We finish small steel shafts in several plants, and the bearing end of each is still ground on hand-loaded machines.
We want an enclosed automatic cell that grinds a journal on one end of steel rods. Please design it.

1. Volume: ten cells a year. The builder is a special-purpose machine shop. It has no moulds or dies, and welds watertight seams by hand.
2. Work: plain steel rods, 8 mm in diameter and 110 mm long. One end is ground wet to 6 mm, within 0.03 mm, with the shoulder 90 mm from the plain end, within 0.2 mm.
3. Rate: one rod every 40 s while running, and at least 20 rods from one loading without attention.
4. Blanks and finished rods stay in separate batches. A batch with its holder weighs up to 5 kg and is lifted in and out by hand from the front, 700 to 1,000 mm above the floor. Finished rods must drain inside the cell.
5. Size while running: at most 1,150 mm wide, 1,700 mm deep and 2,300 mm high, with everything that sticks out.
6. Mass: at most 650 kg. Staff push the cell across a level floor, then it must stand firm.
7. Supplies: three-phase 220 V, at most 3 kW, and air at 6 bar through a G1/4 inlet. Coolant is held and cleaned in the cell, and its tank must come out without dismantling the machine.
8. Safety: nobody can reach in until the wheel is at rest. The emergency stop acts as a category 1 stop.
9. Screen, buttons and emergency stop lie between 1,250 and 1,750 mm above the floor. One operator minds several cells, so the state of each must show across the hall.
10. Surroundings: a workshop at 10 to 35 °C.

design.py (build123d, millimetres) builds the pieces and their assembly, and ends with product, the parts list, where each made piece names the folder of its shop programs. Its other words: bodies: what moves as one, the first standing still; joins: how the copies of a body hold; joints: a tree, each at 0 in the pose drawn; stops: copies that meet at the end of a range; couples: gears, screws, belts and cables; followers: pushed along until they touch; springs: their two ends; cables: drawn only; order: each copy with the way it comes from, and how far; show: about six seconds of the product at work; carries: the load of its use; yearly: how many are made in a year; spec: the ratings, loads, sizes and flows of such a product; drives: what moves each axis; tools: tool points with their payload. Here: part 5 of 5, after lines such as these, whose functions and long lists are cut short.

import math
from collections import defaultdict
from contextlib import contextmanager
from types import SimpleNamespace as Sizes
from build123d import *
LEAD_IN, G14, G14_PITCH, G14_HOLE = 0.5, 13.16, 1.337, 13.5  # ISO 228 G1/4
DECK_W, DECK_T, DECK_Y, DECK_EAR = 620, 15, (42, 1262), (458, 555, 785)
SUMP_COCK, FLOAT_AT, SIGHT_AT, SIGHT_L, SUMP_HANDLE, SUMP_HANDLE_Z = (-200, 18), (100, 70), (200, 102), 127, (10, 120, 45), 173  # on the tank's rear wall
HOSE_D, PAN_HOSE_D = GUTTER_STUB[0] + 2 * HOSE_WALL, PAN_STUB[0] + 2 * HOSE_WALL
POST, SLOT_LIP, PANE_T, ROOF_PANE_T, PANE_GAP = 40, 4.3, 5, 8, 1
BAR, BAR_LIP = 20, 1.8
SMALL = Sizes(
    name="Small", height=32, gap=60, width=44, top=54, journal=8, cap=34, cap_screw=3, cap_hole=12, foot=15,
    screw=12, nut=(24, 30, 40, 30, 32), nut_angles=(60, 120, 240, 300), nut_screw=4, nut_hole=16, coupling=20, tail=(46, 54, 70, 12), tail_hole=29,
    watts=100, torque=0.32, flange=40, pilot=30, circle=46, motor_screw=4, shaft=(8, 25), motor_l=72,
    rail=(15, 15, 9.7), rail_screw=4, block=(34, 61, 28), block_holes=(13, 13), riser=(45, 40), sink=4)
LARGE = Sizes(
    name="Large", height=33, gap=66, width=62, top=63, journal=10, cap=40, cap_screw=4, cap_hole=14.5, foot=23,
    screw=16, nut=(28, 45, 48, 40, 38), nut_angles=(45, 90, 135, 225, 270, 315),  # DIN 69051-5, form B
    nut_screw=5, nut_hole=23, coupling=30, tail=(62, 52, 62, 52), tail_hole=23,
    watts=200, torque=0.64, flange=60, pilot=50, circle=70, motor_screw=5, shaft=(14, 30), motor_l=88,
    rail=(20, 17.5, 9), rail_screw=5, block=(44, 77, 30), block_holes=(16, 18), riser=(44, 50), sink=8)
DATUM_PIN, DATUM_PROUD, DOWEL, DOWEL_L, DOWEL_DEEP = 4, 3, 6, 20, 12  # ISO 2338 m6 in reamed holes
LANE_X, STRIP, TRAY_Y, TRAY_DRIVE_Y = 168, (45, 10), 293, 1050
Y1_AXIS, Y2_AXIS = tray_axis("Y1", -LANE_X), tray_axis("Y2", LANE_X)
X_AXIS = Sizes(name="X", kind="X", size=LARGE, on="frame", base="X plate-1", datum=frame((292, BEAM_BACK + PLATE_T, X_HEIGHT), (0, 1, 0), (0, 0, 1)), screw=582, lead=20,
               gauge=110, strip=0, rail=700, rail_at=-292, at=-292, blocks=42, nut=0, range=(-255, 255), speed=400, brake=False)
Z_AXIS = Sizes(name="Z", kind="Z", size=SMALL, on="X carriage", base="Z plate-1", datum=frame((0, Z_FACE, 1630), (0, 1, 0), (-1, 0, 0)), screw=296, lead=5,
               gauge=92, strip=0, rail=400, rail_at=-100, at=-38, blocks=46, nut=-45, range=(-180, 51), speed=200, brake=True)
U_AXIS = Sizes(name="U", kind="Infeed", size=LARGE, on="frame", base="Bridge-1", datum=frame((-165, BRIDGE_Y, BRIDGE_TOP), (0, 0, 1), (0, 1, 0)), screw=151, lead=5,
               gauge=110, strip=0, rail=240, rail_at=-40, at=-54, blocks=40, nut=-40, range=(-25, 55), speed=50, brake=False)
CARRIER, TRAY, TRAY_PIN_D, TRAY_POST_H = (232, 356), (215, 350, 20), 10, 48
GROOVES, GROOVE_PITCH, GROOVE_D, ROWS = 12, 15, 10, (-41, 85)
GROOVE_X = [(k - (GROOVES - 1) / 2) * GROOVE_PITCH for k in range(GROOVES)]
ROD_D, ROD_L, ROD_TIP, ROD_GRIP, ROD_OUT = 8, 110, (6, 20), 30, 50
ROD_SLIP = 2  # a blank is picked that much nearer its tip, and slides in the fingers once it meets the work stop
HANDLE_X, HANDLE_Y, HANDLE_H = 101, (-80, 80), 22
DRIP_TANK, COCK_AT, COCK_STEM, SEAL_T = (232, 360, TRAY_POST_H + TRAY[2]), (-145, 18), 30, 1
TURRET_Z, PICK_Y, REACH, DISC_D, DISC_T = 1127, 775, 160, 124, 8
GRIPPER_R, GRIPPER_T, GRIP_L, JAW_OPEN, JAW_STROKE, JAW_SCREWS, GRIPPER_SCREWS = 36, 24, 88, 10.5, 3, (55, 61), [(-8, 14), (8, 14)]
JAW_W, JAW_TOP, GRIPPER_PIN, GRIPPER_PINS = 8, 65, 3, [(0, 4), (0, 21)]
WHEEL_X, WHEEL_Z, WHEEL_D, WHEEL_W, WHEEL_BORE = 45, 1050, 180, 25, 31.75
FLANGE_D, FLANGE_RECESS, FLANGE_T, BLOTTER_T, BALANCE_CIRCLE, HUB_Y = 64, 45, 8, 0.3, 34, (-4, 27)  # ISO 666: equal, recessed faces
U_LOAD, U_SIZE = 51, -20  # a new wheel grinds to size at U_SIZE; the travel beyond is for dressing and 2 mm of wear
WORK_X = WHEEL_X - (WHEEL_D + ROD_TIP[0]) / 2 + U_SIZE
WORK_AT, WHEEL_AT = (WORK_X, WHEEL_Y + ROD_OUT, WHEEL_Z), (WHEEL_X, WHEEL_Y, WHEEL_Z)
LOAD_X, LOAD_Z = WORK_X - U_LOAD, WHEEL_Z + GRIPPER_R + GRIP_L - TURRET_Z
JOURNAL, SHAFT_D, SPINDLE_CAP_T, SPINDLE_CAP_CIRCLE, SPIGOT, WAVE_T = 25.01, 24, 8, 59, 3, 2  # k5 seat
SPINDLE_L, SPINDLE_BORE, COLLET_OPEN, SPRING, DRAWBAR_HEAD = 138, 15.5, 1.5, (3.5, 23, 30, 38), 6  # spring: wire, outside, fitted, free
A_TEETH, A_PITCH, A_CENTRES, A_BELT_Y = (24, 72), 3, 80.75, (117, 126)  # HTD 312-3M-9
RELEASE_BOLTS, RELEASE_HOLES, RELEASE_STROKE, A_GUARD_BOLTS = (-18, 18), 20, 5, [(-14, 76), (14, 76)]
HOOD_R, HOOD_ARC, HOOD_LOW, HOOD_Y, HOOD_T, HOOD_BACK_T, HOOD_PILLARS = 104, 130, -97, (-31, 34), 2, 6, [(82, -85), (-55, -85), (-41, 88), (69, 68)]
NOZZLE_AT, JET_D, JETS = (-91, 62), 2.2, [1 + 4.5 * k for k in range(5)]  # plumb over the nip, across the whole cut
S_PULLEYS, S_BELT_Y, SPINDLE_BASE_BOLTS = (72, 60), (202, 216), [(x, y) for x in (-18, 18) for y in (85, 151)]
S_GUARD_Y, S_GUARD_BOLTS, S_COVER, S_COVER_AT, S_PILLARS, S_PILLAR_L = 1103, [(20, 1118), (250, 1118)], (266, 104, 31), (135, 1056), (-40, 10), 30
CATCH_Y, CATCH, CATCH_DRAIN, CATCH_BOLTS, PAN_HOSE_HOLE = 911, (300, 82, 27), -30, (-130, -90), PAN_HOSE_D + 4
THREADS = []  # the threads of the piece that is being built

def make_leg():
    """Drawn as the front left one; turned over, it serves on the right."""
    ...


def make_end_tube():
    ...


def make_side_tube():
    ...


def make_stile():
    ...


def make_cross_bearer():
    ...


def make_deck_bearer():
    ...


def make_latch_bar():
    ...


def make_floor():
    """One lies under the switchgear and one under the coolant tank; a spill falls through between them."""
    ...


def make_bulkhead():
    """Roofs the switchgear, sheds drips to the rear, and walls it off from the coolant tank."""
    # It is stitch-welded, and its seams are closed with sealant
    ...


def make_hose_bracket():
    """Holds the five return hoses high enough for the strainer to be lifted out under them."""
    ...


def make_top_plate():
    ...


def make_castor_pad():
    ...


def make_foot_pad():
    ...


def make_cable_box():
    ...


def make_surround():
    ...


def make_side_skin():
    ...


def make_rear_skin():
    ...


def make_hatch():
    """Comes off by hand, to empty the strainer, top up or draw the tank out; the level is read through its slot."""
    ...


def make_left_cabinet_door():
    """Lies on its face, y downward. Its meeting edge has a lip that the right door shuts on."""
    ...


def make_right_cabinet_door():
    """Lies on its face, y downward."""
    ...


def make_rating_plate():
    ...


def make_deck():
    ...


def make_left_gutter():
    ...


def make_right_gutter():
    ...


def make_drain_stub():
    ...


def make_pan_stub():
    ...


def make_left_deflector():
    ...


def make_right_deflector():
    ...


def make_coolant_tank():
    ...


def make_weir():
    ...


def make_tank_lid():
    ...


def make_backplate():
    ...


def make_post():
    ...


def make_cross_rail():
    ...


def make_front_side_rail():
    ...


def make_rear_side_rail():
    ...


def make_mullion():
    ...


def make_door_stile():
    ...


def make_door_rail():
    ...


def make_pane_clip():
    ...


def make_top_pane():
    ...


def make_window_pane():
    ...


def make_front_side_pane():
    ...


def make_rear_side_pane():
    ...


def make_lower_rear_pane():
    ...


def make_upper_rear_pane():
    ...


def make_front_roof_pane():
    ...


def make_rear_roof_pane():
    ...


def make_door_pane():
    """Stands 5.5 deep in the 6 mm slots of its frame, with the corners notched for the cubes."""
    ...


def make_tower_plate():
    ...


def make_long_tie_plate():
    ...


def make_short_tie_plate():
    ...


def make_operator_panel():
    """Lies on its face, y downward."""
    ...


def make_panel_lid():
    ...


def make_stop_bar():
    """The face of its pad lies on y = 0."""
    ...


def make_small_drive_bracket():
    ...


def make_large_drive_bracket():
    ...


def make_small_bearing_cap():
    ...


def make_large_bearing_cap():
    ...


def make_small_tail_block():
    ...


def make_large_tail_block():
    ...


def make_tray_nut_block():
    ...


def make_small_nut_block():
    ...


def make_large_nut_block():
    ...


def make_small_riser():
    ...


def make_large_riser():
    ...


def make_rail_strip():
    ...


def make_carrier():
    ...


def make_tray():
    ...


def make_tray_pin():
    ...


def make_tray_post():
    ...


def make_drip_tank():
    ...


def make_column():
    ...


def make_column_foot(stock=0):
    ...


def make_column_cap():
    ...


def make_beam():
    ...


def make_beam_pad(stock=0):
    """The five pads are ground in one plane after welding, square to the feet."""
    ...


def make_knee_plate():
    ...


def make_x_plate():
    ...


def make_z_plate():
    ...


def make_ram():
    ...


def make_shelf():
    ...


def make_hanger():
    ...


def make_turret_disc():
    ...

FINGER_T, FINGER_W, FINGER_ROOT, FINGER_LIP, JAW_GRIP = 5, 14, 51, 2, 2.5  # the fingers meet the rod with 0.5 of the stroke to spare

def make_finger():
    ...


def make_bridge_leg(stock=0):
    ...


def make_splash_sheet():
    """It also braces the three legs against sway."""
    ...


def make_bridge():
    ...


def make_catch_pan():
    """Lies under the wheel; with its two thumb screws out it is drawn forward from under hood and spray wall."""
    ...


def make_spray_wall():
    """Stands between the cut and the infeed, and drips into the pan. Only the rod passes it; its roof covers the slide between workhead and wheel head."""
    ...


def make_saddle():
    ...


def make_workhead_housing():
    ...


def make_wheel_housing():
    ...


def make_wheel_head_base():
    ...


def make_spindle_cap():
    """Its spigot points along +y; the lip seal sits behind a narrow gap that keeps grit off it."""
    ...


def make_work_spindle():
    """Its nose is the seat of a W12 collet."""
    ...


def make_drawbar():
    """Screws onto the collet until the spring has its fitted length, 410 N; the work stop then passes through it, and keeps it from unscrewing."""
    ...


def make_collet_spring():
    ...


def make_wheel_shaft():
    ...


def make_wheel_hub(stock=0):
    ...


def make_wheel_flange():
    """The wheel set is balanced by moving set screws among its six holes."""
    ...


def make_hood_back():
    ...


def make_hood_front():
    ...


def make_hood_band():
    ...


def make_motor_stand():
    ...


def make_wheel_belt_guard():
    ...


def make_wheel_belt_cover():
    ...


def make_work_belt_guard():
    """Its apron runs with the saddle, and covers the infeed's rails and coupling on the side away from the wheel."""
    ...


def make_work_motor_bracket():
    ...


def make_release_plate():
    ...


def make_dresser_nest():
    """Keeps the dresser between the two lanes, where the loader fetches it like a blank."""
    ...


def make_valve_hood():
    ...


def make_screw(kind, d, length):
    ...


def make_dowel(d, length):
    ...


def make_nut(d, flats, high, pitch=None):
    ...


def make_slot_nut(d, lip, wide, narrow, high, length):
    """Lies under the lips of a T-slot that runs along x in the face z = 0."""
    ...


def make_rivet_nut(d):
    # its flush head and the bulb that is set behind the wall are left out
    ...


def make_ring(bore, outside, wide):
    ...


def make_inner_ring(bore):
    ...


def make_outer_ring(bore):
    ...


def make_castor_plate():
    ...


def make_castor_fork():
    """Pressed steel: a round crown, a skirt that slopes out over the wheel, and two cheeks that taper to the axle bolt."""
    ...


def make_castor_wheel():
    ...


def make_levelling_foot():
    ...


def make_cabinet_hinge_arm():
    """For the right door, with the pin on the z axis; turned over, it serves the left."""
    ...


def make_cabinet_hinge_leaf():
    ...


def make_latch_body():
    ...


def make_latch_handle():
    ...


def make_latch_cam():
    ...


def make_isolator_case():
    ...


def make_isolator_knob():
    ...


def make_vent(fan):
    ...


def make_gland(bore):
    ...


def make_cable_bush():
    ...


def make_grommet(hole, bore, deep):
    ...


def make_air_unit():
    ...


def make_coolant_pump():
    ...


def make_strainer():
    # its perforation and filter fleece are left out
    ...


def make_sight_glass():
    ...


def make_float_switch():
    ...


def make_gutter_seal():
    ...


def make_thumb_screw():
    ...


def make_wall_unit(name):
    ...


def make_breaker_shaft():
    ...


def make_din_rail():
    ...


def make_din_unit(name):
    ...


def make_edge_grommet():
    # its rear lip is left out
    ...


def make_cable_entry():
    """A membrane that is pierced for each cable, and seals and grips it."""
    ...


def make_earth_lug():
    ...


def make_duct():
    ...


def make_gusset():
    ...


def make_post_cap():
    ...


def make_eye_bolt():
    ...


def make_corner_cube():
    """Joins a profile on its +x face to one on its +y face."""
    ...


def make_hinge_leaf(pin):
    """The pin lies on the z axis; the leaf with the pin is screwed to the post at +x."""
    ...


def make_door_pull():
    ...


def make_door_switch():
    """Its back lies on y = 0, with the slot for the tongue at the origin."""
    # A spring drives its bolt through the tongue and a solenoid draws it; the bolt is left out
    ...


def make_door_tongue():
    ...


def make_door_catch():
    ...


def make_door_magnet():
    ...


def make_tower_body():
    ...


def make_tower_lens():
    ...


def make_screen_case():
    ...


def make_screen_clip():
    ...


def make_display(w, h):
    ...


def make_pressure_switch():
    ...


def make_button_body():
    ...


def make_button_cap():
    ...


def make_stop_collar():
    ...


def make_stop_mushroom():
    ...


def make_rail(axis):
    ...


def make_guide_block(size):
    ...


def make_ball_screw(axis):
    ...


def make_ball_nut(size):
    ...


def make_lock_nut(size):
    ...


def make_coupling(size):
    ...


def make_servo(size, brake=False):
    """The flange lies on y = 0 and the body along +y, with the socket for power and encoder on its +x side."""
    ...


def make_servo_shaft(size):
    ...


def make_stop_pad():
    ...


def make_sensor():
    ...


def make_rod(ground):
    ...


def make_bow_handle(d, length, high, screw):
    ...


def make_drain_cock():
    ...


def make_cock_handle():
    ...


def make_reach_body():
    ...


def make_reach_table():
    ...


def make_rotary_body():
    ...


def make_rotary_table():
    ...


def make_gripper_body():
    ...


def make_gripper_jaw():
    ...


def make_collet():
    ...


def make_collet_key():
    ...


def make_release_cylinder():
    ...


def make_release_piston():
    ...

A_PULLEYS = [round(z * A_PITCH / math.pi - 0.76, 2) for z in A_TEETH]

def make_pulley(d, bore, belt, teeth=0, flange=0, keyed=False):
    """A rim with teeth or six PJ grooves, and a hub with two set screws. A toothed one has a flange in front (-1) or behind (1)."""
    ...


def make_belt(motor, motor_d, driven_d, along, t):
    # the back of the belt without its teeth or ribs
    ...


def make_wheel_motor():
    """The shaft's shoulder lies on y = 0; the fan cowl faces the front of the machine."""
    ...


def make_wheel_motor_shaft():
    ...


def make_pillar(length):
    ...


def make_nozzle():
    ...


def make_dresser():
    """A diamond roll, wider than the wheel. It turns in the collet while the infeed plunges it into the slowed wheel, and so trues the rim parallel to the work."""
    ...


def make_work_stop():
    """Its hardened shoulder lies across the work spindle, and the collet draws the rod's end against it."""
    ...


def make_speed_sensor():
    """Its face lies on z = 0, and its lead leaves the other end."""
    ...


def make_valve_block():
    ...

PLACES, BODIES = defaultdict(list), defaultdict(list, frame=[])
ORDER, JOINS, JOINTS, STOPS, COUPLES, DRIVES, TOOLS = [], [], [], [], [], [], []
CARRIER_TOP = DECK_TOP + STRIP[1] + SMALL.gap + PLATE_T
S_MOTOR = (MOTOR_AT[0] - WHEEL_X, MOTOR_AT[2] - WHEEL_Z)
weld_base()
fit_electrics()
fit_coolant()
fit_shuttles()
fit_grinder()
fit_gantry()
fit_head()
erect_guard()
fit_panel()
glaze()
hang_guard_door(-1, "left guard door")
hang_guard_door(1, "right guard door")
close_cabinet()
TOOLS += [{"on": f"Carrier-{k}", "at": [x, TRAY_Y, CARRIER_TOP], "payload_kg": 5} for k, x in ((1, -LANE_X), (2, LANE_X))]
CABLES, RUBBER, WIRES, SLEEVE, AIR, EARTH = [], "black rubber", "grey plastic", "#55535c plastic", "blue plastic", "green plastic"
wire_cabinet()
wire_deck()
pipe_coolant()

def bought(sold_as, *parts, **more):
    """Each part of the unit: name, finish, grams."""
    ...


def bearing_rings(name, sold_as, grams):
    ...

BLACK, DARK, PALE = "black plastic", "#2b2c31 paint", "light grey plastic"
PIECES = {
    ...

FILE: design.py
    **bought("panel mounting clip", ("Screen clip", "zinc steel", 8)),
    **bought("digital pressure switch 24 V with panel clip", ("Pressure switch", PALE, 40), ("Pressure display", "#8a2530 plastic", 2)),
    **bought("push button 22 mm green 24 V", ("Start button", BLACK, 40), ("Start cap", "#12a070 plastic", 2)),
    **bought("push button 22 mm red 24 V", ("Halt button", BLACK, 40), ("Halt cap", "#e83050 plastic", 2)),
    **bought("push button 22 mm yellow 24 V", ("Reset button", BLACK, 40), ("Reset cap", "#c0b040 plastic", 2)),
    **bought("emergency stop button 22 mm, two break contacts", ("Stop collar", "#cfc832 plastic", 60), ("Stop mushroom", "#cc1f2a plastic", 15)),
    **bought("profile rail size 15 x 940", ("Tray rail", "steel", 1360)),
    **bought("profile rail size 15 x 400", ("Z rail", "steel", 580)),
    **bought("profile rail size 20 x 700", ("X rail", "steel", 1550)),
    **bought("profile rail size 20 x 240", ("Infeed rail", "steel", 530)),
    **bought("linear ball guide block size 15 with wipers", ("Small guide block", "#2c3558 paint", 180)),
    **bought("linear ball guide block size 20 with wipers", ("Large guide block", "#2c3558 paint", 300)),
    **bought("ball screw 12 x 10, 930 long", ("Tray ball screw", "steel", 800), ("Tray ball nut", "steel", 110)),
    **bought("ball screw 12 x 5, 296 long", ("Z ball screw", "steel", 270), ("Z ball nut", "steel", 110)),
    **bought("ball screw 16 x 20, 582 long", ("X ball screw", "steel", 890), ("X ball nut", "steel", 210)),
    **bought("preloaded ball screw 16 x 5, 151 long", ("Infeed ball screw", "steel", 250), ("Infeed ball nut", "steel", 210)),
    **bearing_rings("Small thrust", "angular contact bearing 708 2RS", 12),
    **bearing_rings("Large thrust", "angular contact bearing 7000 2RS", 19),
    **bearing_rings("Small tail", "deep-groove bearing 608 2RS", 12),
    **bearing_rings("Large tail", "deep-groove bearing 6000 2RS", 19),
    **bearing_rings("Spindle", "angular contact bearing 7005 2RS", 78),
    **bought("bearing lock nut M8x1", ("Small lock nut", "blackened steel", 8)),
    **bought("bearing lock nut M10x1", ("Large lock nut", "blackened steel", 10)),
    **bought("clamp coupling 6 to 8", ("Small coupling", "aluminium", 20)),
    **bought("clamp coupling 8 to 14", ("Large coupling", "aluminium", 45)),
    **bought("AC servo motor 220 V 100 W with encoder", ("Small servo", DARK, 380), ("Small servo shaft", "steel", 70)),
    **bought("AC servo motor 220 V 100 W with encoder and 24 V brake", ("Braked servo", DARK, 590), ("Braked servo shaft", "steel", 70)),
    **bought("AC servo motor 220 V 200 W with encoder", ("Large servo", DARK, 720), ("Large servo shaft", "steel", 180)),
    **bought("self-adhesive urethane pad 22 x 7 x 4, 90 Shore A", ("Stop pad", BLACK, 1)),
    **bought("flat inductive proximity sensor 24 V, 4 mm range", ("Limit sensor", BLACK, 10)),
    **bought("steel rod blank 8 x 110", ("Rod blank", "blackened steel", 43), prop=True),
    **bought("steel rod 8 x 110 with ground journal", ("Ground rod", "blackened steel", 40), prop=True),
    **bought("bow handle 6 x 160", ("Tray handle", "chrome", 38)),
    **bought("mini ball valve G1/4", ("Drain cock", "nickel", 70), ("Cock handle", "#b8a52c paint", 6)),
    **bought("bulkhead nut G1/4 with seal", ("Cock nut", "nickel", 6)),
    **bought("guided twin air cylinder 20 x 160 with slide table and reed switches", ("Reach body", "aluminium", 1300), ("Reach table", "aluminium", 850)),
    **bought("air rotary actuator size 20, 90 deg, with reed switches", ("Rotary body", "aluminium", 720), ("Rotary table", "aluminium", 220)),
    **bought("parallel gripper, air cylinder 16 bore, with reed switch", ("Gripper body", "#55565c paint", 100), ("Gripper jaw", "steel", 8)),
    **bought("compact air cylinder 40 x 5, single-acting, with reed switch", ("Release cylinder", "aluminium", 160), ("Release piston", "steel", 80)),
    **bought("block of six 5/2 solenoid valves 24 V", ("Valve block", PALE, 600)),
    **bought("draw-in collet W12, 8 mm", ("Collet", "steel", 22)),
    **bought("dog-point set screw ISO 4028 M3 x 6", ("Collet key", "blackened steel", 0.3)),
    **bought("bearing preload wave spring for a 47 bore, 130 N at 2 mm", ("Wave spring", "steel", 2)),
    **bought("shaft seal 24 x 35 x 6", ("Shaft seal", RUBBER, 5), material="rubber NBR"),
    **bought("toothed pulley HTD 3M, 72 teeth", ("Work pulley", "aluminium", 100)),
    **bought("toothed pulley HTD 3M, 24 teeth", ("Work motor pulley", "aluminium", 12)),
    **bought("toothed belt HTD 312-3M-9", ("Toothed belt", RUBBER, 8), material="rubber CR"),
    **bought("ribbed pulley 6 PJ, 60 mm", ("Wheel pulley", "blackened steel", 320)),
    **bought("ribbed pulley 6 PJ, 72 mm", ("Wheel motor pulley", "blackened steel", 500)),
    **bought("ribbed belt 6 PJ 559", ("Ribbed belt", RUBBER, 28), material="rubber CR"),
    **bought("two-pole motor IEC 71 B3, 220 V 0.75 kW", ("Wheel motor", "#2c3644 paint", 6500), ("Wheel motor shaft", "steel", 2000)),
    **bought("vitrified CBN grinding wheel 180 x 25 x 31.75, 3 mm layer", ("Grinding wheel", "#d8d2c0 paint", 1375)),
    **bought("self-adhesive plastic wheel blotter 66 x 31.75 x 0.3", ("Blotter", "white plastic", 1)),
    **bought("hexagon pillar M5 x 65", ("Hood pillar", "stainless steel", 28)),
    **bought("hexagon pillar M5 x 30", ("Cover pillar", "stainless steel", 13)),
    **bought("coolant spray bar M10, five jets of 2.2", ("Coolant nozzle", "brass", 17)),
    **bought("plated diamond truing roll 18 x 27 on an 8 mm shank", ("Dresser", "steel", 89)),
    **bought("hardened shoulder screw 4 x 20, M3", ("Work stop", "blackened steel", 3)),
}


def copies(name, part):
    """All copies of a piece that has just been built; its threads go into the parts list."""
    if THREADS and not PIECES[name].get("bought", "").startswith("ISO"):
        PIECES[name]["threads"] = list(THREADS)
    THREADS.clear()
    return [at * part for at in PLACES[name]]


if __name__ == "__main__":
    assembly = Compound(children=[
        *copies("Leg", make_leg()),  # Leg
        *copies("End tube", make_end_tube()),  # End tube
        *copies("Side tube", make_side_tube()),  # Side tube
        *copies("Stile", make_stile()),  # Stile
        *copies("Cross bearer", make_cross_bearer()),  # Cross bearer
        *copies("Deck bearer", make_deck_bearer()),  # Deck bearer
        *copies("Latch bar", make_latch_bar()),  # Latch bar
        *copies("Floor", make_floor()),  # Floor
        *copies("Top plate", make_top_plate()),  # Top plate
        *copies("Castor pad", make_castor_pad()),  # Castor pad
        *copies("Foot pad", make_foot_pad()),  # Foot pad
        *copies("Cable box", make_cable_box()),  # Cable box
        *copies("Tower plate", make_tower_plate()),  # Tower plate
        *copies("Surround", make_surround()),  # Surround
        *copies("Side skin", make_side_skin()),  # Side skin
        *copies("Rear skin", make_rear_skin()),  # Rear skin
        *copies("Hatch", make_hatch()),  # Hatch
        *copies("Bulkhead", make_bulkhead()),  # Bulkhead
        *copies("Hose bracket", make_hose_bracket()),  # Hose bracket
        *copies("Left cabinet door", make_left_cabinet_door()),  # Left cabinet door
        *copies("Right cabinet door", make_right_cabinet_door()),  # Right cabinet door
        *copies("Operator panel", make_operator_panel()),  # Operator panel
        *copies("Panel lid", make_panel_lid()),  # Panel lid
        *copies("Rating plate", make_rating_plate()),  # Rating plate
        *copies("Left gutter", make_left_gutter()),  # Left gutter
        *copies("Right gutter", make_right_gutter()),  # Right gutter
        *copies("Drain stub", make_drain_stub()),  # Drain stub
        *copies("Pan stub", make_pan_stub()),  # Pan stub
        *copies("Left deflector", make_left_deflector()),  # Left deflector
        *copies("Right deflector", make_right_deflector()),  # Right deflector
        *copies("Catch pan", make_catch_pan()),  # Catch pan
        *copies("Coolant tank", make_coolant_tank()),  # Coolant tank
        *copies("Weir", make_weir()),  # Weir
        *copies("Tank lid", make_tank_lid()),  # Tank lid
        *copies("Drip tank", make_drip_tank()),  # Drip tank
        *copies("Work belt guard", make_work_belt_guard()),  # Work belt guard
        *copies("Long tie plate", make_long_tie_plate()),  # Long tie plate
        *copies("Short tie plate", make_short_tie_plate()),  # Short tie plate
        *copies("Tray pin", make_tray_pin()),  # Tray pin
        *copies("Tray post", make_tray_post()),  # Tray post
        *copies("Finger", make_finger()),  # Finger
        *copies("Backplate", make_backplate()),  # Backplate
        *copies("Deck", make_deck()),  # Deck
        *copies("Rail strip", make_rail_strip()),  # Rail strip
        *copies("Post", make_post()),  # Post
        *copies("Cross rail", make_cross_rail()),  # Cross rail
        *copies("Front side rail", make_front_side_rail()),  # Front side rail
        *copies("Rear side rail", make_rear_side_rail()),  # Rear side rail
        *copies("Mullion", make_mullion()),  # Mullion
        *copies("Door stile", make_door_stile()),  # Door stile
        *copies("Door rail", make_door_rail()),  # Door rail
        *copies("Pane clip", make_pane_clip()),  # Pane clip
        *copies("Door pane", make_door_pane()),  # Door pane
        *copies("Top pane", make_top_pane()),  # Top pane
        *copies("Window pane", make_window_pane()),  # Window pane
        *copies("Front side pane", make_front_side_pane()),  # Front side pane
        *copies("Rear side pane", make_rear_side_pane()),  # Rear side pane
        *copies("Lower rear pane", make_lower_rear_pane()),  # Lower rear pane
        *copies("Upper rear pane", make_upper_rear_pane()),  # Upper rear pane
        *copies("Front roof pane", make_front_roof_pane()),  # Front roof pane
        *copies("Rear roof pane", make_rear_roof_pane()),  # Rear roof pane
        *copies("Small drive bracket", make_small_drive_bracket()),  # Small drive bracket
        *copies("Small bearing cap", make_small_bearing_cap()),  # Small bearing cap
        *copies("Small tail block", make_small_tail_block()),  # Small tail block
        *copies("Small nut block", make_small_nut_block()),  # Small nut block
        *copies("Small riser", make_small_riser()),  # Small riser
        *copies("Large drive bracket", make_large_drive_bracket()),  # Large drive bracket
        *copies("Large bearing cap", make_large_bearing_cap()),  # Large bearing cap
        *copies("Large tail block", make_large_tail_block()),  # Large tail block
        *copies("Large nut block", make_large_nut_block()),  # Large nut block
        *copies("Large riser", make_large_riser()),  # Large riser
        *copies("Tray nut block", make_tray_nut_block()),  # Tray nut block
        *copies("Carrier", make_carrier()),  # Carrier
        *copies("X plate", make_x_plate()),  # X plate
        *copies("Z plate", make_z_plate()),  # Z plate
        *copies("Ram", make_ram()),  # Ram
        *copies("Shelf", make_shelf()),  # Shelf
        *copies("Hanger", make_hanger()),  # Hanger
        *copies("Turret disc", make_turret_disc()),  # Turret disc
        *copies("Work motor bracket", make_work_motor_bracket()),  # Work motor bracket
        *copies("Release plate", make_release_plate()),  # Release plate
        *copies("Tray", make_tray()),  # Tray
        *copies("Dresser nest", make_dresser_nest()),  # Dresser nest
        *copies("Column", make_column()),  # Column
        *copies("Column foot", make_column_foot()),  # Column foot
        *copies("Column cap", make_column_cap()),  # Column cap
        *copies("Beam", make_beam()),  # Beam
        *copies("Beam pad", make_beam_pad()),  # Beam pad
        *copies("Knee plate", make_knee_plate()),  # Knee plate
        *copies("Bridge", make_bridge()),  # Bridge
        *copies("Motor stand", make_motor_stand()),  # Motor stand
        *copies("Wheel belt guard", make_wheel_belt_guard()),  # Wheel belt guard
        *copies("Wheel belt cover", make_wheel_belt_cover()),  # Wheel belt cover
        *copies("Bridge leg", make_bridge_leg()),  # Bridge leg
        *copies("Splash sheet", make_splash_sheet()),  # Splash sheet
        *copies("Spray wall", make_spray_wall()),  # Spray wall
        *copies("Workhead housing", make_workhead_housing()),  # Workhead housing
        *copies("Wheel housing", make_wheel_housing()),  # Wheel housing
        *copies("Wheel head base", make_wheel_head_base()),  # Wheel head base
        *copies("Stop bar", make_stop_bar()),  # Stop bar
        *copies("Saddle", make_saddle()),  # Saddle
        *copies("Drawbar", make_drawbar()),  # Drawbar
        *copies("Spindle cap", make_spindle_cap()),  # Spindle cap
        *copies("Wheel hub", make_wheel_hub()),  # Wheel hub
        *copies("Wheel flange", make_wheel_flange()),  # Wheel flange
        *copies("Work spindle", make_work_spindle()),  # Work spindle
        *copies("Wheel shaft", make_wheel_shaft()),  # Wheel shaft
        *copies("Collet spring", make_collet_spring()),  # Collet spring
        *copies("Hood back", make_hood_back()),  # Hood back
        *copies("Hood front", make_hood_front()),  # Hood front
        *copies("Hood band", make_hood_band()),  # Hood band
        *copies("Valve hood", make_valve_hood()),  # Valve hood
        *copies("Button screw M4x8", make_screw("Button screw", 4, 8)),  # Button screw M4x8
        *copies("Hex bolt M8x12", make_screw("Hex bolt", 8, 12)),  # Hex bolt M8x12
        *copies("Button screw M4x12", make_screw("Button screw", 4, 12)),  # Button screw M4x12
        *copies("Button screw M4x10", make_screw("Button screw", 4, 10)),  # Button screw M4x10
        *copies("Button screw M6x16", make_screw("Button screw", 6, 16)),  # Button screw M6x16
        *copies("Cap screw M5x20", make_screw("Cap screw", 5, 20)),  # Cap screw M5x20
        *copies("Button screw M5x12", make_screw("Button screw", 5, 12)),  # Button screw M5x12
        *copies("Cap screw M8x25", make_screw("Cap screw", 8, 25)),  # Cap screw M8x25
        *copies("Button screw M5x8", make_screw("Button screw", 5, 8)),  # Button screw M5x8
        *copies("Cap screw M4x30", make_screw("Cap screw", 4, 30)),  # Cap screw M4x30
        *copies("Cap screw M3x10", make_screw("Cap screw", 3, 10)),  # Cap screw M3x10
        *copies("Cap screw M4x12", make_screw("Cap screw", 4, 12)),  # Cap screw M4x12
        *copies("Cap screw M3x12", make_screw("Cap screw", 3, 12)),  # Cap screw M3x12
        *copies("Cap screw M4x20", make_screw("Cap screw", 4, 20)),  # Cap screw M4x20
        *copies("Cap screw M4x45", make_screw("Cap screw", 4, 45)),  # Cap screw M4x45
        *copies("Cap screw M5x16", make_screw("Cap screw", 5, 16)),  # Cap screw M5x16
        *copies("Cap screw M8x35", make_screw("Cap screw", 8, 35)),  # Cap screw M8x35
        *copies("Button screw M8x30", make_screw("Button screw", 8, 30)),  # Button screw M8x30
        *copies("Button screw M5x10", make_screw("Button screw", 5, 10)),  # Button screw M5x10
        *copies("Cap screw M5x60", make_screw("Cap screw", 5, 60)),  # Cap screw M5x60
        *copies("Cap screw M5x45", make_screw("Cap screw", 5, 45)),  # Cap screw M5x45
        *copies("Cap screw M6x80", make_screw("Cap screw", 6, 80)),  # Cap screw M6x80
        *copies("Cap screw M4x16", make_screw("Cap screw", 4, 16)),  # Cap screw M4x16
        *copies("Set screw M4x4", make_screw("Set screw", 4, 4)),  # Set screw M4x4
        *copies("Hex bolt M6x25", make_screw("Hex bolt", 6, 25)),  # Hex bolt M6x25
        *copies("Hex bolt M8x20", make_screw("Hex bolt", 8, 20)),  # Hex bolt M8x20
        *copies("Cap screw M8x70", make_screw("Cap screw", 8, 70)),  # Cap screw M8x70
        *copies("Cap screw M5x30", make_screw("Cap screw", 5, 30)),  # Cap screw M5x30
        *copies("Cap screw M5x12", make_screw("Cap screw", 5, 12)),  # Cap screw M5x12
        *copies("Cap screw M10x25", make_screw("Cap screw", 10, 25)),  # Cap screw M10x25
        *copies("Button screw M6x20", make_screw("Button screw", 6, 20)),  # Button screw M6x20
        *copies("Cap screw M6x20", make_screw("Cap screw", 6, 20)),  # Cap screw M6x20
        *copies("Cap screw M3x8", make_screw("Cap screw", 3, 8)),  # Cap screw M3x8
        *copies("Button screw M4x16", make_screw("Button screw", 4, 16)),  # Button screw M4x16
        *copies("Cap screw M6x25", make_screw("Cap screw", 6, 25)),  # Cap screw M6x25
        *copies("Button screw M8x16", make_screw("Button screw", 8, 16)),  # Button screw M8x16
        *copies("Button screw M8x12", make_screw("Button screw", 8, 12)),  # Button screw M8x12
        *copies("Button screw M5x16", make_screw("Button screw", 5, 16)),  # Button screw M5x16
        *copies("Button screw M3x6", make_screw("Button screw", 3, 6)),  # Button screw M3x6
        *copies("Cap screw M5x35", make_screw("Cap screw", 5, 35)),  # Cap screw M5x35
        *copies("Button screw M4x6", make_screw("Button screw", 4, 6)),  # Button screw M4x6
        *copies("Set screw M8x8", make_screw("Set screw", 8, 8)),  # Set screw M8x8
        *copies("Set screw M10x10", make_screw("Set screw", 10, 10)),  # Set screw M10x10
        *copies("Dowel 3x12", make_dowel(GRIPPER_PIN, 12)),  # Dowel 3x12
        *copies("Dowel 4x12", make_dowel(DATUM_PIN, 12)),  # Dowel 4x12
        *copies("Dowel 4x20", make_dowel(DATUM_PIN, 20)),  # Dowel 4x20
        *copies("Dowel 6x20", make_dowel(DOWEL, DOWEL_L)),  # Dowel 6x20
        *copies("Foot nut", make_nut(16, 24, 8)),  # Foot nut
        *copies("Nut M3", make_nut(3, 5.5, 2.4)),  # Nut M3
        *copies("Nut M4", make_nut(4, 7, 3.2)),  # Nut M4
        *copies("Nut M5", make_nut(5, 8, 4.7)),  # Nut M5
        *copies("Nut M6", make_nut(6, 10, 5.2)),  # Nut M6
        *copies("Washer M5", make_ring(5.3, 10, 1)),  # Washer M5
        *copies("Washer M8", make_ring(8.4, 16, 1.6)),  # Washer M8
        *copies("Wheel nut", make_nut(12, 18, 10.8)),  # Wheel nut
        *copies("Rivet nut M4", make_rivet_nut(4)),  # Rivet nut M4
        *copies("Rivet nut M5", make_rivet_nut(5)),  # Rivet nut M5
        *copies("Rivet nut M6", make_rivet_nut(6)),  # Rivet nut M6
        *copies("Slot nut M8", make_slot_nut(8, SLOT_LIP, 15, 11, 6, 16)),  # Slot nut M8
        *copies("Slot nut M5", make_slot_nut(5, SLOT_LIP, 15, 11, 6, 16)),  # Slot nut M5
        *copies("Door slot nut", make_slot_nut(5, BAR_LIP, 9, 7, 3, 10)),  # Door slot nut
        *copies("Panel nut", make_nut(22, 27, 5, 1.5)),  # Panel nut
        *copies("Castor plate", make_castor_plate()),  # Castor plate
        *copies("Castor fork", make_castor_fork()),  # Castor fork
        *copies("Castor wheel", make_castor_wheel()),  # Castor wheel
        *copies("Levelling foot", make_levelling_foot()),  # Levelling foot
        *copies("Cabinet hinge arm", make_cabinet_hinge_arm()),  # Cabinet hinge arm
        *copies("Cabinet hinge leaf", make_cabinet_hinge_leaf()),  # Cabinet hinge leaf
        *copies("Latch body", make_latch_body()),  # Latch body
        *copies("Latch handle", make_latch_handle()),  # Latch handle
        *copies("Latch cam", make_latch_cam()),  # Latch cam
        *copies("Isolator case", make_isolator_case()),  # Isolator case
        *copies("Isolator knob", make_isolator_knob()),  # Isolator knob
        *copies("Filter fan", make_vent(True)),  # Filter fan
        *copies("Outlet filter", make_vent(False)),  # Outlet filter
        *copies("Cable gland", make_gland(14.2)),  # Cable gland
        *copies("Small cable gland", make_gland(8.2)),  # Small cable gland
        *copies("Edge grommet", make_edge_grommet()),  # Edge grommet
        *copies("Cable bush", make_cable_bush()),  # Cable bush
        *copies("Cable entry", make_cable_entry()),  # Cable entry
        *copies("Gutter seal", make_gutter_seal()),  # Gutter seal
        *copies("Hose grommet", make_grommet(PAN_HOSE_HOLE, PAN_HOSE_D, DECK_T)),  # Hose grommet
        *copies("Thumb screw M5x10", make_thumb_screw()),  # Thumb screw M5x10
        *copies("Bonded seal M5", make_ring(5.2, 10, SEAL_T)),  # Bonded seal M5
        *copies("Bonded seal M8", make_ring(8.2, 14, SEAL_T)),  # Bonded seal M8
        *copies("Air unit", make_air_unit()),  # Air unit
        *copies("Coolant pump", make_coolant_pump()),  # Coolant pump
        *copies("Strainer", make_strainer()),  # Strainer
        *copies("Sight glass", make_sight_glass()),  # Sight glass
        *copies("Float switch", make_float_switch()),  # Float switch
        *copies("Tank handle", make_bow_handle(*SUMP_HANDLE, 5)),  # Tank handle
        *copies("Servo drive", make_wall_unit("Servo drive")),  # Servo drive
        *copies("Inverter", make_wall_unit("Inverter")),  # Inverter
        *copies("Mains filter", make_wall_unit("Mains filter")),  # Mains filter
        *copies("Main breaker", make_wall_unit("Main breaker")),  # Main breaker
        *copies("Breaker shaft", make_breaker_shaft()),  # Breaker shaft
        *copies("DIN rail", make_din_rail()),  # DIN rail
        *copies("Wiring duct", make_duct()),  # Wiring duct
        *copies("PLC", make_din_unit("PLC")),  # PLC
        *copies("Safety relay", make_din_unit("Safety relay")),  # Safety relay
        *copies("Standstill monitor", make_din_unit("Standstill monitor")),  # Standstill monitor
        *copies("Power supply", make_din_unit("Power supply")),  # Power supply
        *copies("Relay", make_din_unit("Relay")),  # Relay
        *copies("Contactor", make_din_unit("Contactor")),  # Contactor
        *copies("Drive breaker", make_din_unit("Drive breaker")),  # Drive breaker
        *copies("Circuit breaker", make_din_unit("Circuit breaker")),  # Circuit breaker
        *copies("Terminal strip", make_din_unit("Terminal strip")),  # Terminal strip
        *copies("Earth lug", make_earth_lug()),  # Earth lug
        *copies("Gusset", make_gusset()),  # Gusset
        *copies("Post cap", make_post_cap()),  # Post cap
        *copies("Eye bolt", make_eye_bolt()),  # Eye bolt
        *copies("Corner cube", make_corner_cube()),  # Corner cube
        *copies("Hinge post leaf", make_hinge_leaf(True)),  # Hinge post leaf
        *copies("Hinge door leaf", make_hinge_leaf(False)),  # Hinge door leaf
        *copies("Door pull", make_door_pull()),  # Door pull
        *copies("Door switch", make_door_switch()),  # Door switch
        *copies("Door tongue", make_door_tongue()),  # Door tongue
        *copies("Door catch", make_door_catch()),  # Door catch
        *copies("Door magnet", make_door_magnet()),  # Door magnet
        *copies("Tower body", make_tower_body()),  # Tower body
        *copies("Green lens", make_tower_lens()),  # Green lens
        *copies("Amber lens", make_tower_lens()),  # Amber lens
        *copies("Red lens", make_tower_lens()),  # Red lens
        *copies("Screen case", make_screen_case()),  # Screen case
        *copies("Screen glass", make_display(158, 92)),  # Screen glass
        *copies("Screen clip", make_screen_clip()),  # Screen clip
        *copies("Pressure switch", make_pressure_switch()),  # Pressure switch
        *copies("Pressure display", make_display(24, 18)),  # Pressure display
        *copies("Start button", make_button_body()),  # Start button
        *copies("Start cap", make_button_cap()),  # Start cap
        *copies("Halt button", make_button_body()),  # Halt button
        *copies("Halt cap", make_button_cap()),  # Halt cap
        *copies("Reset button", make_button_body()),  # Reset button
        *copies("Reset cap", make_button_cap()),  # Reset cap
        *copies("Stop collar", make_stop_collar()),  # Stop collar
        *copies("Stop mushroom", make_stop_mushroom()),  # Stop mushroom
        *copies("Tray rail", make_rail(Y1_AXIS)),  # Tray rail
        *copies("Z rail", make_rail(Z_AXIS)),  # Z rail
        *copies("X rail", make_rail(X_AXIS)),  # X rail
        *copies("Infeed rail", make_rail(U_AXIS)),  # Infeed rail
        *copies("Small guide block", make_guide_block(SMALL)),  # Small guide block
        *copies("Large guide block", make_guide_block(LARGE)),  # Large guide block
        *copies("Tray ball screw", make_ball_screw(Y1_AXIS)),  # Tray ball screw
        *copies("Tray ball nut", make_ball_nut(SMALL)),  # Tray ball nut
        *copies("Z ball screw", make_ball_screw(Z_AXIS)),  # Z ball screw
        *copies("Z ball nut", make_ball_nut(SMALL)),  # Z ball nut
        *copies("X ball screw", make_ball_screw(X_AXIS)),  # X ball screw
        *copies("X ball nut", make_ball_nut(LARGE)),  # X ball nut
        *copies("Infeed ball screw", make_ball_screw(U_AXIS)),  # Infeed ball screw
        *copies("Infeed ball nut", make_ball_nut(LARGE)),  # Infeed ball nut
        *copies("Small thrust outer ring", make_outer_ring(SMALL.journal)),  # Small thrust outer ring
        *copies("Small thrust inner ring", make_inner_ring(SMALL.journal)),  # Small thrust inner ring
        *copies("Large thrust outer ring", make_outer_ring(LARGE.journal)),  # Large thrust outer ring
        *copies("Large thrust inner ring", make_inner_ring(LARGE.journal)),  # Large thrust inner ring
        *copies("Small tail outer ring", make_outer_ring(SMALL.journal)),  # Small tail outer ring
        *copies("Small tail inner ring", make_inner_ring(SMALL.journal)),  # Small tail inner ring
        *copies("Large tail outer ring", make_outer_ring(LARGE.journal)),  # Large tail outer ring
        *copies("Large tail inner ring", make_inner_ring(LARGE.journal)),  # Large tail inner ring
        *copies("Spindle outer ring", make_outer_ring(25)),  # Spindle outer ring
        *copies("Spindle inner ring", make_inner_ring(25)),  # Spindle inner ring
        *copies("Small lock nut", make_lock_nut(SMALL)),  # Small lock nut
        *copies("Large lock nut", make_lock_nut(LARGE)),  # Large lock nut
        *copies("Small coupling", make_coupling(SMALL)),  # Small coupling
        *copies("Large coupling", make_coupling(LARGE)),  # Large coupling
        *copies("Small servo", make_servo(SMALL)),  # Small servo
        *copies("Small servo shaft", make_servo_shaft(SMALL)),  # Small servo shaft
        *copies("Braked servo", make_servo(SMALL, True)),  # Braked servo
        *copies("Braked servo shaft", make_servo_shaft(SMALL)),  # Braked servo shaft
        *copies("Large servo", make_servo(LARGE)),  # Large servo
        *copies("Large servo shaft", make_servo_shaft(LARGE)),  # Large servo shaft
        *copies("Stop pad", make_stop_pad()),  # Stop pad
        *copies("Limit sensor", make_sensor()),  # Limit sensor
        *copies("Speed sensor", make_speed_sensor()),  # Speed sensor
        *copies("Sensor nut", make_nut(8, 13, 4, 1)),  # Sensor nut
        *copies("Rod blank", make_rod(False)),  # Rod blank
        *copies("Ground rod", make_rod(True)),  # Ground rod
        *copies("Tray handle", make_bow_handle(6, HANDLE_Y[1] - HANDLE_Y[0], HANDLE_H, 4)),  # Tray handle
        *copies("Drain cock", make_drain_cock()),  # Drain cock
        *copies("Cock handle", make_cock_handle()),  # Cock handle
        *copies("Cock nut", make_nut(G14, 19, 5, G14_PITCH)),  # Cock nut
        *copies("Reach body", make_reach_body()),  # Reach body
        *copies("Reach table", make_reach_table()),  # Reach table
        *copies("Rotary body", make_rotary_body()),  # Rotary body
        *copies("Rotary table", make_rotary_table()),  # Rotary table
        *copies("Gripper body", make_gripper_body()),  # Gripper body
        *copies("Gripper jaw", make_gripper_jaw()),  # Gripper jaw
        *copies("Release cylinder", make_release_cylinder()),  # Release cylinder
        *copies("Release piston", make_release_piston()),  # Release piston
        *copies("Valve block", make_valve_block()),  # Valve block
        *copies("Collet", make_collet()),  # Collet
        *copies("Collet key", make_collet_key()),  # Collet key
        *copies("Wave spring", make_ring(40.3, 46.9, WAVE_T)),  # Wave spring
        *copies("Shaft seal", make_ring(SHAFT_D, 35.2, 6)),  # Shaft seal
        *copies("Work pulley", make_pulley(A_PULLEYS[1], SHAFT_D, A_BELT_Y, A_TEETH[1], 1)),  # Work pulley
        *copies("Work motor pulley", make_pulley(A_PULLEYS[0], LARGE.shaft[0], A_BELT_Y, A_TEETH[0], -1)),  # Work motor pulley
        *copies("Toothed belt", make_belt((-A_CENTRES, 0), *A_PULLEYS, A_BELT_Y, 1.3)),  # Toothed belt
        *copies("Wheel pulley", make_pulley(S_PULLEYS[1], SHAFT_D, S_BELT_Y)),  # Wheel pulley
        *copies("Wheel motor pulley", make_pulley(S_PULLEYS[0], 14, S_BELT_Y, keyed=True)),  # Wheel motor pulley
        *copies("Ribbed belt", make_belt(S_MOTOR, *S_PULLEYS, S_BELT_Y, 2)),  # Ribbed belt
        *copies("Wheel motor", make_wheel_motor()),  # Wheel motor
        *copies("Wheel motor shaft", make_wheel_motor_shaft()),  # Wheel motor shaft
        *copies("Grinding wheel", make_ring(WHEEL_BORE, WHEEL_D, WHEEL_W)),  # Grinding wheel
        *copies("Blotter", make_ring(WHEEL_BORE, FLANGE_D + 2, BLOTTER_T)),  # Blotter

        *copies("Hood pillar", make_pillar(HOOD_Y[1] - HOOD_Y[0])),  # Hood pillar
        *copies("Cover pillar", make_pillar(S_PILLAR_L)),  # Cover pillar
        *copies("Coolant nozzle", make_nozzle()),  # Coolant nozzle
        *copies("Work stop", make_work_stop()),  # Work stop
        *copies("Dresser", make_dresser()),  # Dresser
    ])

PICK_Z, ROW_STROKE = CARRIER_TOP + TRAY[2] + GRIPPER_R + GRIP_L - TURRET_Z, [PICK_Y - TRAY_Y - y + ROD_L / 2 - ROD_GRIP for y in ROWS]
NOZZLE = Vector(WHEEL_AT) + Vector(NOZZLE_AT[0], HOOD_Y[1] + HOOD_BACK_T, NOZZLE_AT[1])
product = {
    "name": "Twin-tray rod grinding cell with gantry loader",
    "yearly": 10,
    "pieces": PIECES,
    "bodies": BODIES,
    "joins": JOINS,
    "joints": JOINTS,
    "stops": STOPS,
    "couples": COUPLES,
    "followers": [{"joint": "collet", "between": ["Drawbar-1", "Release piston-1"], "toward": -1}],
    "springs": [{"copy": "Collet spring-1", "from": ["work spindle", [WORK_X, WORK_AT[1] + SPINDLE_L, WHEEL_Z]], "to": ["drawbar", [WORK_X, WORK_AT[1] + SPINDLE_L + SPRING[2], WHEEL_Z]]}],
    "drives": DRIVES,
    "tools": TOOLS,
    "cables": CABLES,
    "order": ORDER,
    "show": [
        {"move": {"Y1": ROW_STROKE[0] + ROD_SLIP, "Y2": ROW_STROKE[0], "X": GROOVE_X[1] - LANE_X, "U": U_LOAD}, "seconds": 2.8},  # the trays run in
        {"move": {"Z": PICK_Z}, "seconds": 0.9},
        {"move": {"jaw 1a": JAW_GRIP - 1, "jaw 1b": JAW_GRIP - 1}, "seconds": 0.2},  # a blank is picked
        {"move": {"Z": LOAD_Z}, "seconds": 1.2},
        {"move": {"X": LOAD_X, "turret": 90}, "seconds": 0.5},
        {"move": {"reach": REACH}, "seconds": 0.5},
        {"move": {"jaw 2a": JAW_GRIP, "jaw 2b": JAW_GRIP, "release": RELEASE_STROKE}, "seconds": 0.2},  # the ground rod is taken
        {"move": {"reach": 0}, "seconds": 0.5},
        {"move": {"turret": 0}, "seconds": 0.5},
        {"move": {"reach": REACH}, "seconds": 0.5},
        {"move": {"jaw 1a": 0, "jaw 1b": 0, "release": 0}, "seconds": 0.2},  # the blank is chucked
        {"move": {"reach": 0}, "seconds": 0.5},
        {"move": {"U": U_SIZE, "X": LANE_X + GROOVE_X[-2], "turret": 90, "A": 720, "S": 2880}, "seconds": 1.5},  # it is ground
        {"move": {"Z": PICK_Z + TRAY_POST_H, "A": 1440, "S": 5760}, "seconds": 0.9},
        {"move": {"jaw 2a": 0, "jaw 2b": 0}, "seconds": 0.2},  # the ground rod is laid down
        {"move": {"Z": 0, "U": 0}, "seconds": 0.7},
    ],
    "carries": [{"on": ["Tray-1"], "newtons": 50}, {"on": ["Tray-2"], "newtons": 50}],
    "spec": {"grams": 500000, "volts": 220, "watts": 3000,
             "flows": [{"of": "water", "bar": 0.4, "in": list(NOZZLE + Vector(0, 14, 0)), "out": list(NOZZLE + Vector(0, JETS[0] - HOOD_Y[1] - HOOD_BACK_T, -3.5)), "bore": 2}]},  # an emulsion with rust inhibitor
}
